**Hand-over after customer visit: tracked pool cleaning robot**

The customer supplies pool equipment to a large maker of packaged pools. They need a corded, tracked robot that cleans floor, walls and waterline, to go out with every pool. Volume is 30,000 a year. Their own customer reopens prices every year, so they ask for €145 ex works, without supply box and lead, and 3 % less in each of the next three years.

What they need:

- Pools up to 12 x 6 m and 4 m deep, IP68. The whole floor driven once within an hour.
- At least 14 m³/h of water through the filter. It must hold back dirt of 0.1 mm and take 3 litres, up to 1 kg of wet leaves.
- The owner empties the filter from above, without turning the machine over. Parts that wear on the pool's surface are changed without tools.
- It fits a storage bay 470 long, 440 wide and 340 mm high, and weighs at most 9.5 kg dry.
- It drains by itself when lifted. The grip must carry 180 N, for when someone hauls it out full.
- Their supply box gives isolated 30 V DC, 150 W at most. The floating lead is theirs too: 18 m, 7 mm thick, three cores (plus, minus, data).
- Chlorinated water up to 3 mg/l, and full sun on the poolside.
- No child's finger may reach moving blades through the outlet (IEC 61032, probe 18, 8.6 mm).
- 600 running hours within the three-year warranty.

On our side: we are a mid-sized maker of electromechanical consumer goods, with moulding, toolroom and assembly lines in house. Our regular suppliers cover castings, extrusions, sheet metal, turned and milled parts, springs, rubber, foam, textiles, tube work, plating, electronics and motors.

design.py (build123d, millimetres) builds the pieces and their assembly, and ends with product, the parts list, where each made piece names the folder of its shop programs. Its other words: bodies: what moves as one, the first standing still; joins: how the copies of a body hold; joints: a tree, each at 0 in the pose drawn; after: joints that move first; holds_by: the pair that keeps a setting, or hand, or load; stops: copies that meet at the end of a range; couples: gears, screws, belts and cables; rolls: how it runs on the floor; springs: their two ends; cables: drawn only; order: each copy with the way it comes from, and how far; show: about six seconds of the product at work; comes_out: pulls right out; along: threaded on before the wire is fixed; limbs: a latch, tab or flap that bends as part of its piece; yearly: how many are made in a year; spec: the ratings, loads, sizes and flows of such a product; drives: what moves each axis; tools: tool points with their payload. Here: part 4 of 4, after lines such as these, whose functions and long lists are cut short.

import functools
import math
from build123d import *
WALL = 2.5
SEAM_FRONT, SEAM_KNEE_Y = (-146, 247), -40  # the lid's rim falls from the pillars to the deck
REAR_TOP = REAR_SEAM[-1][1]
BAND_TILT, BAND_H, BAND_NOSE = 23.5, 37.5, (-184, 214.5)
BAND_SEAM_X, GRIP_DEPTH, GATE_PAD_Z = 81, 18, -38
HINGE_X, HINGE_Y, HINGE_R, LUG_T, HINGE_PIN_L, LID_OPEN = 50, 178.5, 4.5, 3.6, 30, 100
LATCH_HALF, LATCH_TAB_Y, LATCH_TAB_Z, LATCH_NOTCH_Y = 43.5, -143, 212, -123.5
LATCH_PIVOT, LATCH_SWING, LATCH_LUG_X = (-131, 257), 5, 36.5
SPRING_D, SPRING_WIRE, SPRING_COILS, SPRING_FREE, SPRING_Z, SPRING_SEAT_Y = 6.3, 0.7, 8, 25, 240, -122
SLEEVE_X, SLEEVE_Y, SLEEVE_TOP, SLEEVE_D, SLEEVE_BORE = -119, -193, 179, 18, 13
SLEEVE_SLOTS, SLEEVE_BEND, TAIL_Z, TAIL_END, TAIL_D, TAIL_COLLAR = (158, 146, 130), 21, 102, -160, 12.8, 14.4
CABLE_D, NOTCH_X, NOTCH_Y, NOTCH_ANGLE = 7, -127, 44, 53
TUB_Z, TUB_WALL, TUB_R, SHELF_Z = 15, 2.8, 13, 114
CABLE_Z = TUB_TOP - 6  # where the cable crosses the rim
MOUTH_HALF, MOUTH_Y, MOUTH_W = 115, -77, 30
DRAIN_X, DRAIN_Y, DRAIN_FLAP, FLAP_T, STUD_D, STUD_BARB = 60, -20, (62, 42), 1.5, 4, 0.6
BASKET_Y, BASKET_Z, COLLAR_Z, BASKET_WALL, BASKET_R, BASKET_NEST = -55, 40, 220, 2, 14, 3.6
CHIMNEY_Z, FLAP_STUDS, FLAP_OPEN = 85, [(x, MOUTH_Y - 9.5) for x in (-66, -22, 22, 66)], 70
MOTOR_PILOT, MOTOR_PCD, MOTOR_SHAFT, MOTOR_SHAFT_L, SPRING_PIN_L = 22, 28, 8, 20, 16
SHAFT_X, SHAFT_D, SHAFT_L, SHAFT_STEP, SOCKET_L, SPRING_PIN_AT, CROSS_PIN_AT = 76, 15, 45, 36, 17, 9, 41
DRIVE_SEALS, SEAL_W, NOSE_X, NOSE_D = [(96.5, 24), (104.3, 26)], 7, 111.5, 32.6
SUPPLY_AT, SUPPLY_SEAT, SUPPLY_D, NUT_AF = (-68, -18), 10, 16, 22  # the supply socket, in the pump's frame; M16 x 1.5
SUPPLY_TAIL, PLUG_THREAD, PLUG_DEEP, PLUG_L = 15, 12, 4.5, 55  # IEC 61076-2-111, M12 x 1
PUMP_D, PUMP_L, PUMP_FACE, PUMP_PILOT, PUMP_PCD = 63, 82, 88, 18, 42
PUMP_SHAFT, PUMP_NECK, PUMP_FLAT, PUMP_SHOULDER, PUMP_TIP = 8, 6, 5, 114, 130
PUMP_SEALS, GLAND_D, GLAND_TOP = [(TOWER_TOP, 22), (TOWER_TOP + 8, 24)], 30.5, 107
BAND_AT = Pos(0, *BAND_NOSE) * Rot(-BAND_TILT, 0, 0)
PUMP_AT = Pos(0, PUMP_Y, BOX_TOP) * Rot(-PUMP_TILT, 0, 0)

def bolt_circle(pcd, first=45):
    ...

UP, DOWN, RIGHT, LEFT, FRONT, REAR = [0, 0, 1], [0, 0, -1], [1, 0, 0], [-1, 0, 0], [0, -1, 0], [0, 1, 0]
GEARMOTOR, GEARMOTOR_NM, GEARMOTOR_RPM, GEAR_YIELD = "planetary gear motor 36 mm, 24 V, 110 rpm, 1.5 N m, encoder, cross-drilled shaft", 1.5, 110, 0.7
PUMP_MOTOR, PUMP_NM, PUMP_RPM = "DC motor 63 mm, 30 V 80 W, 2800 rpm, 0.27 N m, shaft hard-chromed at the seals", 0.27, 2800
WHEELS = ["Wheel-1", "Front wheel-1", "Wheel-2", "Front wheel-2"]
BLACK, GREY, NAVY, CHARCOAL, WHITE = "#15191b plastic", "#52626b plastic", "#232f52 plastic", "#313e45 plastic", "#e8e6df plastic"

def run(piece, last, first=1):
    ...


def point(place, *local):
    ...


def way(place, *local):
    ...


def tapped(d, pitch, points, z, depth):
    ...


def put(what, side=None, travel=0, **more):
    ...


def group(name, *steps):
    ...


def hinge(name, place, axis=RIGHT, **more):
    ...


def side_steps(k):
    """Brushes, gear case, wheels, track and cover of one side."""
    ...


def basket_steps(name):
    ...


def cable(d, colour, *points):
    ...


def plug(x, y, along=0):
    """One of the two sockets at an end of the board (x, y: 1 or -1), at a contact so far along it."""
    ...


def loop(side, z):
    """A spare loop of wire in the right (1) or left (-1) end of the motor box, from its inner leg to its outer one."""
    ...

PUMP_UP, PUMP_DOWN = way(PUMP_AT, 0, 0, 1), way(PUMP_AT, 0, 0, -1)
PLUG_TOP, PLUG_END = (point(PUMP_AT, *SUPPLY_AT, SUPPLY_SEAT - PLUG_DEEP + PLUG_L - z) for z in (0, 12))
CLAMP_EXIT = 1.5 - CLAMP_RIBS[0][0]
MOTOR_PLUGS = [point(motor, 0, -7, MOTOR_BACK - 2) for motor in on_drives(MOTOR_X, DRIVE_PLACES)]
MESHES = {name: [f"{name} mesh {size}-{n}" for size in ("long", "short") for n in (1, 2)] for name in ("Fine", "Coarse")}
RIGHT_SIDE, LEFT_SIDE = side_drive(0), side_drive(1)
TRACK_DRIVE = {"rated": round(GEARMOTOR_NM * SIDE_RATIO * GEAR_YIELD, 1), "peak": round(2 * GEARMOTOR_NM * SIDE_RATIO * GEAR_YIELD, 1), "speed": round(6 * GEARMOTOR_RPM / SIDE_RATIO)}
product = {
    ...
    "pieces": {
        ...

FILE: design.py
        "Pinion bush": {"bought": "flanged plain bush 16 x 18 x 12, flange 24, plastic", "finish": WHITE, "material": "acetal (POM)", "grams": 1.2},
        **{name: {"bought": f"rotary shaft seal {shaft} x {seat} x {SEAL_W}, twin lip, pressure type 3 bar, nbr, stainless spring", "finish": "black rubber", "material": "rubber NBR", "grams": grams} for name, shaft, (_, seat), grams in (
            ("Inner drive seal", SHAFT_D, DRIVE_SEALS[0], 4.4), ("Drive seal", SHAFT_D, DRIVE_SEALS[1], 5.5), ("Inner pump seal", PUMP_SHAFT, PUMP_SEALS[0], 5.1), ("Pump seal", PUMP_SHAFT, PUMP_SEALS[1], 6.2))},
        "Housing O-ring": {"bought": "O-ring 168 x 3, EPDM", "finish": "black rubber", "material": "rubber EPDM", "grams": 4.5},
        "Screw O-ring": {"bought": "ORING 4x1.5", "material": "rubber EPDM"},
        "Gearbox": {"bought": GEARMOTOR, "finish": "steel", "material": "steel", "grams": 182, "threads": tapped(3, 0.5, bolt_circle(MOTOR_PCD), 0, 7)},
        "Drive motor": {"bought": GEARMOTOR, "finish": "zinc steel", "material": "steel", "grams": 227},
        "Gearbox shaft": {"bought": GEARMOTOR, "finish": "steel", "material": "steel", "grams": 11},
        "Pump motor": {"bought": PUMP_MOTOR, "finish": "zinc steel", "material": "steel", "grams": 650, "threads": tapped(4, 0.7, bolt_circle(PUMP_PCD), PUMP_FACE, 9)},
        "Pump rotor": {"bought": PUMP_MOTOR, "finish": "stainless steel", "material": "stainless steel 316", "grams": 400, "threads": tapped(3, 0.5, [(0, 0)], PUMP_TIP, 8)},
        "Supply socket": {"bought": "circular panel socket M12 power, 3 pins, 63 V 12 A, IP68, with O-ring", "finish": BLACK, "material": "PA6-GF30", "grams": 8,
                          "threads": [{"male": True, "d": SUPPLY_D, "pitch": 1.5, "from": [0, 0, -SUPPLY_TAIL], "to": [0, 0, 0]}, *tapped(PLUG_THREAD, 1, [(0, 0)], 4, 9)]},
        "Supply plug": {"bought": "circular cable plug M12 power, 3 pins, 63 V 12 A, IP68, on the floating lead", "finish": BLACK, "material": "PA6-GF30", "grams": 16,
                        "threads": [{"male": True, "d": PLUG_THREAD, "pitch": 1, "from": [0, 0, 0], "to": [0, 0, 8.5]}]},
        "Socket nut": {"bought": "locknut M16 x 1.5, nylon", "finish": BLACK, "material": "PA6", "grams": 1.3, "threads": tapped(SUPPLY_D, 1.5, [(0, 0)], 5, 5)},
    },
    "bodies": {
        "chassis": ["Chassis tub-1"], **RIGHT_SIDE[0], **LEFT_SIDE[0],
        "impeller": ["Pump rotor-1", "Impeller-1", "Impeller screw, thread lock-1"],
        "lid": ["Lid-1", "Outlet surround-1", "Outlet cowl-1", "Latch bracket-1", *run("Trim screw", 4), *run("Bracket screw", 3), *run("Latch pin", 2), *run("Hinge pin", 2)],
        "latch": ["Latch-1"],
        "filter": ["Fine basket-1", "Coarse basket-1", "Basket cover-1", "Inlet flap-1", "Inlet lip-1", *MESHES["Fine"], *MESHES["Coarse"]],
    },

    "joins": [
        # The seals are drawn at their seats' sizes; they are sold 0.2 oversize, and the water presses them on their shoulders
        *[[f"{a}-{n}", f"{b}-{n}", "press"] for n in (1, 2) for a, b in (("Brush axle", "Brush support"), ("Drive pin", "Output shaft"), ("Spring pin", "Output shaft"))],
        *[[f"{a}-{n}", f"{b}-1", "press"] for n in (1, 2) for a, b in (("Inner drive seal", "Motor housing"), ("Drive seal", "Motor housing"), ("Float", "Upper body"), ("Trim float", "Upper body"), ("Hinge pin", "Lid"), ("Latch pin", "Latch bracket"))],
        # Bushes, plugs and brush axles are also shut in by their neighbours, so they stay if a fit relaxes in the water
        *[[f"Wheel bush-{n}", wheel, "press"] for n, wheel in enumerate(WHEELS, 1)],
        *[[f"Brush {piece}-{n}", f"Brush core-{n}", how] for n in range(1, 5) for piece, how in (("plug", "press"), ("sleeve", "snap"))],
        *[[f"Standoff-{n}", "Motor cradle-1", "press"] for n in range(1, 5)],
        *[[f"Pinion bush-{n}", f"Side frame-{(n + 1) // 2}", "press"] for n in range(1, 5)],
        *[[f"Side cover-{(n + 1) // 2}", f"Axle cap-{n}", "snap"] for n in range(1, 5)],
        *[[mesh, f"{name} basket-1", "weld"] for name in MESHES for mesh in MESHES[name]],
        ["Scraper-1", "Chassis tub-1", "snap"], ["Inner pump seal-1", "Motor cover-1", "press"], ["Pump seal-1", "Motor cover-1", "press"],
        ["Drain flap-1", "Chassis tub-1", "snap"], ["Drain flap-2", "Chassis tub-1", "snap"], ["Inlet flap-1", "Fine basket-1", "snap"],
        ["Inlet lip-1", "Fine basket-1", "weld"], ["Cable grommet-1", "Chassis tub-1", "press"],
        ["Cable clamp-1", "Cable sleeve-1", "clamp"], ["Basket cover-1", "Fine basket-1", "snap"],
    ],
    "joints": [
        *RIGHT_SIDE[1], *LEFT_SIDE[1], hinge("impeller", PUMP_AT, PUMP_UP),
        hinge("lid", Pos(0, HINGE_Y, REAR_TOP), LEFT, range=[0, LID_OPEN], after={"latch": LATCH_SWING}),
        hinge("latch", Pos(0, *LATCH_PIVOT), on="lid", range=[0, LATCH_SWING]),
        # The filter hangs in its collar and is lifted out by hand; its taper and the tub's ribs lead it onto the spigot
        {"name": "filter", "type": "slide", "on": "chassis", "moves": "filter", "at": [0, BASKET_Y, COLLAR_Z], "axis": UP, "range": [0, 190], "comes_out": True, "holds_by": "hand", "after": {"latch": LATCH_SWING, "lid": LID_OPEN}},
    ],
    "stops": [
        {"joint": "lid", "at": 0, "between": ["Lid-1", "Upper body-1"]}, {"joint": "lid", "at": LID_OPEN, "between": ["Lid-1", "Rear cover-1"]},
        {"joint": "latch", "at": 0, "between": ["Latch-1", "Lid-1"]}, {"joint": "latch", "at": LATCH_SWING, "between": ["Latch-1", "Latch bracket-1"]},
        {"joint": "filter", "at": 0, "between": ["Fine basket-1", "Upper body-1"]},
    ],
    "couples": RIGHT_SIDE[2] + LEFT_SIDE[2],
    "drives": [
        {"joint": "right rear wheel", "by": ["Gearbox-1", "Gearbox shaft-1"], **TRACK_DRIVE},
        {"joint": "left rear wheel", "by": ["Gearbox-2", "Gearbox shaft-2"], **TRACK_DRIVE},
        {"joint": "impeller", "by": ["Pump motor-1", "Pump rotor-1"], "rated": PUMP_NM, "peak": 0.6, "speed": 6 * PUMP_RPM},
    ],
    "rolls": {"along": FRONT, "wheels": [["right rear wheel", "Wheel-1"], ["left rear wheel", "Wheel-2"]]},
    "limbs": [{"name": "inlet flap", "of": "Inlet flap-1", "box": [[-100, -6, -1], [100, 20, 3]], "at": [0, MOUTH_Y - 6, CHIMNEY_Z + FLAP_T], "axis": RIGHT, "range": [0, FLAP_OPEN]},
              *[{"name": f"{side} drain flap", "of": f"Drain flap-{n}", "box": [[-40, -11, -1], [40, 30, 3]], "at": [x, DRAIN_Y - 11, TUB_Z - FLAP_T], "axis": LEFT, "range": [0, 20]} for side, n, x in (("right", 1, DRAIN_X), ("left", 2, -DRAIN_X))]],
    "springs": [{"copy": "Latch spring-1", "from": ["latch", [0, LATCH_TAB_Y + WALL, SPRING_Z]], "to": ["lid", [0, SPRING_SEAT_Y, SPRING_Z]]}],
    "tools": [{"on": "Coarse basket-1", "at": [0, BASKET_Y + 20, BASKET_Z + BASKET_NEST + BASKET_WALL], "payload_kg": 1}],
    # Rails: 30 V, 5 A from the isolating supply in the poolside box (left out), over two cores of the floating cable and the sealed plug to J1, through
    # fuse F1. The third core carries data at the rail's level (4k7 pull-up in the box, Q2 pulls it low), so the 1.6 V drop of the return doesn't matter.
    # 5 V, 0.1 A from U1 for the gate driver and U2; 3.3 V, 40 mA from U2 for microcontroller, accelerometer and encoders.
    # Right gearmotor and its encoder: bridge U4 (limited to 2 A, 80 % duty), J2, six-way lead. Left gearmotor and its encoder: U5, J3, six-way lead.
    # Pump, 3.3 A: transistor Q1 with a shunt, J4, two leads. The box's switch cuts the 30 V and with it all three drives.
    # The tracks slip at a third of their rated torque, so the rail carries 4.1 A at most; the box limits its current, and F1 backs that up.
    # The floating cable is 18 m long; only its last stretch, from the sleeve to the plug, is drawn
    "cables": [
        cable(CABLE_D, "black", ([SLEEVE_X, SLEEVE_Y, SLEEVE_TOP - 14], DOWN), ([SLEEVE_X, SLEEVE_Y, TAIL_Z + SLEEVE_BEND], DOWN), ([SLEEVE_X, SLEEVE_Y + SLEEVE_BEND, TAIL_Z], REAR),
              ([SLEEVE_X, CLAMP_EXIT, TAIL_Z], REAR), ([SLEEVE_X, CLAMP_EXIT + SLEEVE_BEND, TAIL_Z + SLEEVE_BEND], UP), ([-126, -128, 160], [-0.3, 0.3, 1]), ([-136, -95, 183], REAR), ([-136, -10, 183], REAR),
              ([NOTCH_X, NOTCH_Y, CABLE_Z], way(Rot(0, 0, NOTCH_ANGLE), 1, 0, 0)), ([-93, 56, 198.5], [1, -0.1, -0.1]), (PLUG_TOP, PUMP_DOWN), (PLUG_END, PUMP_DOWN)),
        # The cover's leads lie in loops at the ends of the box, long enough to be plugged in with the cover held 100 mm above it
        *[cable(2.2, colour, (point(PUMP_AT, SUPPLY_AT[0] - 2.3 * k, SUPPLY_AT[1], SUPPLY_SEAT - SUPPLY_TAIL - 4), PUMP_DOWN), ([-76, 37 - 1.5 * k, 95 + 3.5 * k], [-0.5, 0.8, -0.2]), *loop(-1, 94 + 3.5 * k),
                ([-91.5, 44, 87 + 3.7 * k], FRONT), ([-79, plug(-1, 1)[1], 84 + 3.96 * k], RIGHT), (plug(-1, 1, 3.96 * k), RIGHT)) for k, colour in ((1, "red"), (0, "white"), (-1, "black"))],
        cable(3.5, "grey", (plug(-1, -1), LEFT), ([-68, 29, 66], [-1, 0.2, 0.4]), ([-83, 46, 77], REAR), ([-65, MOTOR_PLUGS[0][1], MOTOR_PLUGS[0][2]], RIGHT), (MOTOR_PLUGS[0], RIGHT)),
        cable(3.5, "grey", (plug(1, -1), RIGHT), ([68, 29, 60], [1, 0.2, -0.3]), ([83, 46, 50], REAR), ([65, MOTOR_PLUGS[1][1], MOTOR_PLUGS[1][2]], LEFT), (MOTOR_PLUGS[1], LEFT)),
        *[cable(2.2, colour, (plug(1, 1, 1.98 * s), RIGHT), ([78, plug(1, 1)[1], 86 + 1.98 * s], [1, 0, 0.2]), ([91.5, 44, 99 + 1.7 * s], [0, 1, 0.5]), *[(at, [-v for v in along]) for at, along in loop(1, 106 + 1.7 * s)[::-1]],
                ([66, 25 + 2 * s, 108], LEFT), ([9 * s + 14, 25 + 2 * s, 108], LEFT), (point(PUMP_AT, 9 * s, -23, PUMP_FACE - PUMP_L - 6.5), PUMP_UP)) for s, colour in ((1, "red"), (-1, "black"))],
    ],
    "order": [
        put("Chassis tub-1"), put(["Scraper-1", *run("Drain flap", 2)], DOWN, 20),
        *[step for n, end in ((1, FRONT), (2, REAR)) for step in (
            group(f"hood {n}", put(f"Brush hood-{n}"), put(f"Brush support-{n}", DOWN, 30), put(run("Support screw", 2 * n, 2 * n - 1), DOWN, 100)),
            put(f"@hood {n}", end, 40), put(run("Hood screw", 3 * n, 3 * n - 2), DOWN, 110), put(f"Brush axle-{n}", RIGHT, 270))],
        group("cradle", put("Motor cradle-1"), put(run("Standoff", 4), REAR, 20),
              put(["Gearbox-1", "Drive motor-1", "Gearbox shaft-1"], path=[[-25, 0, 0], [0, 60, 0]]), put(run("Motor screw, thread lock", 4), RIGHT, 30),
              put(["Gearbox-2", "Drive motor-2", "Gearbox shaft-2"], path=[[25, 0, 0], [0, 60, 0]]), put(run("Motor screw, thread lock", 8, 5), LEFT, 30),
              put("Control board-1", UP, 80), put(run("Board screw", 4), FRONT, 25)),
        group("pump", put("Motor cover-1"), put(["Pump motor-1", "Pump rotor-1"], PUMP_DOWN, 150), put(run("Screw O-ring", 4), PUMP_UP, 45), put(run("Pump screw, thread lock", 4), PUMP_UP, 55),
              put("Inner pump seal-1", PUMP_UP, 45), put("Pump seal-1", PUMP_UP, 45), put("Supply socket-1", PUMP_UP, 130), put("Socket nut-1", PUMP_DOWN, 30)),
        group("motor block", put("Motor housing-1"), put("@cradle", UP, 100), put(run("Cradle screw", 4), UP, 100),
              *[step for n, out in ((1, RIGHT), (2, LEFT)) for step in (
                  put(f"Output shaft-{n}", out, 45), put(f"Spring pin-{n}", UP, 80), put(f"Inner drive seal-{n}", out, 30), put(f"Drive seal-{n}", out, 25), put(f"Drive pin-{n}", UP, 80))],
              put("Housing O-ring-1", UP, 10), put("@pump", UP, 40), put(run("Flange screw", 12), UP, 150)),
        put("@motor block", UP, 200), put(run("Foot screw", 4), DOWN, 30), put("Supply plug-1", PUMP_UP, 120), put("Cable grommet-1", UP, 40),
        *side_steps(0), *side_steps(1),
        group("shell", put("Upper body-1"), put("Apron-1", UP, 170), put(run("Skirt screw", 6), DOWN, 70), put("Handle band-1", way(BAND_AT, 0, -1, 0), 140), put(run("Band screw", 4), way(BAND_AT, 0, 1, 0), 60), put(run("Trim float", 2), DOWN, 40)),
        put("@shell", UP, 170), put(run("Body screw", 4), UP, 60), put("Rear cover-1", UP, 80), put(run("Cover screw", 4), UP, 80),
        put("Guide seal-1", UP, 80), put("Inner flow guide-1", PUMP_UP, 90), put(run("Guide screw", 2), PUMP_UP, 70), put("Impeller-1", PUMP_UP, 50), put("Impeller screw, thread lock-1", PUMP_UP, 30), put("Outer flow guide-1", PUMP_UP, 30), put(run("Guard screw", 2), PUMP_UP, 60),
        put(run("Float", 2), UP, 70),
        basket_steps("Fine"), basket_steps("Coarse"),
        group("filter", put("@fine"), put("Inlet flap-1", UP, 150), put("Inlet lip-1", DOWN, 20), put("@coarse", UP, 190), put("Basket cover-1", UP, 20)), put("@filter", UP, 240),
        group("lid", put("Lid-1"), put("Outlet surround-1", UP, 30), put("Outlet cowl-1", UP, 30), put(run("Trim screw", 4), DOWN, 75), put("Latch bracket-1", DOWN, 60), put(run("Bracket screw", 3), DOWN, 65),
              put("Latch spring-1", FRONT, 40), put("Latch-1", path=[[0, -1, 3], [0, -50, 0]]), put("Latch pin-1", RIGHT, 16), put("Latch pin-2", LEFT, 16)),
        put("@lid", UP, 90, turn={"at": [0, SEAM_FRONT[0] + 1.5, SEAM_FRONT[1]], "axis": RIGHT, "angle": 4}), put("Hinge pin-1", RIGHT, 100), put("Hinge pin-2", LEFT, 100),
    ],
    "show": [
        {"move": {"roll": 250, "impeller": 2160, "inlet flap": FLAP_OPEN}, "seconds": 2.5, "steady": True},
        {"move": {"inlet flap": 0, "latch": LATCH_SWING}, "seconds": 0.5},
        {"move": {"lid": LID_OPEN}, "seconds": 1.5},
        {"move": {"filter": 170}, "seconds": 1.5},
    ],
    "spec": {
        "grams": 8000, "size": [418, 392, 305], "volts": 30, "watts": 150, "ip": 68, "depth_m": 4,
        "loads": [{"on": "Handle band-1", "newtons": 180, "way": way(BAND_AT, 0, -1, 0), "at": point(BAND_AT, 0, GRIP_DEPTH / 2, -BAND_H / 2)}],  # lifted out full of water
        "flows": [{"of": "water", "bar": 0.1, "in": [0, MOUTH_Y, TUB_Z + 3], "out": [0, 105, 288], "open": {"inlet flap": FLAP_OPEN}, "bore": 8}],
    },
}
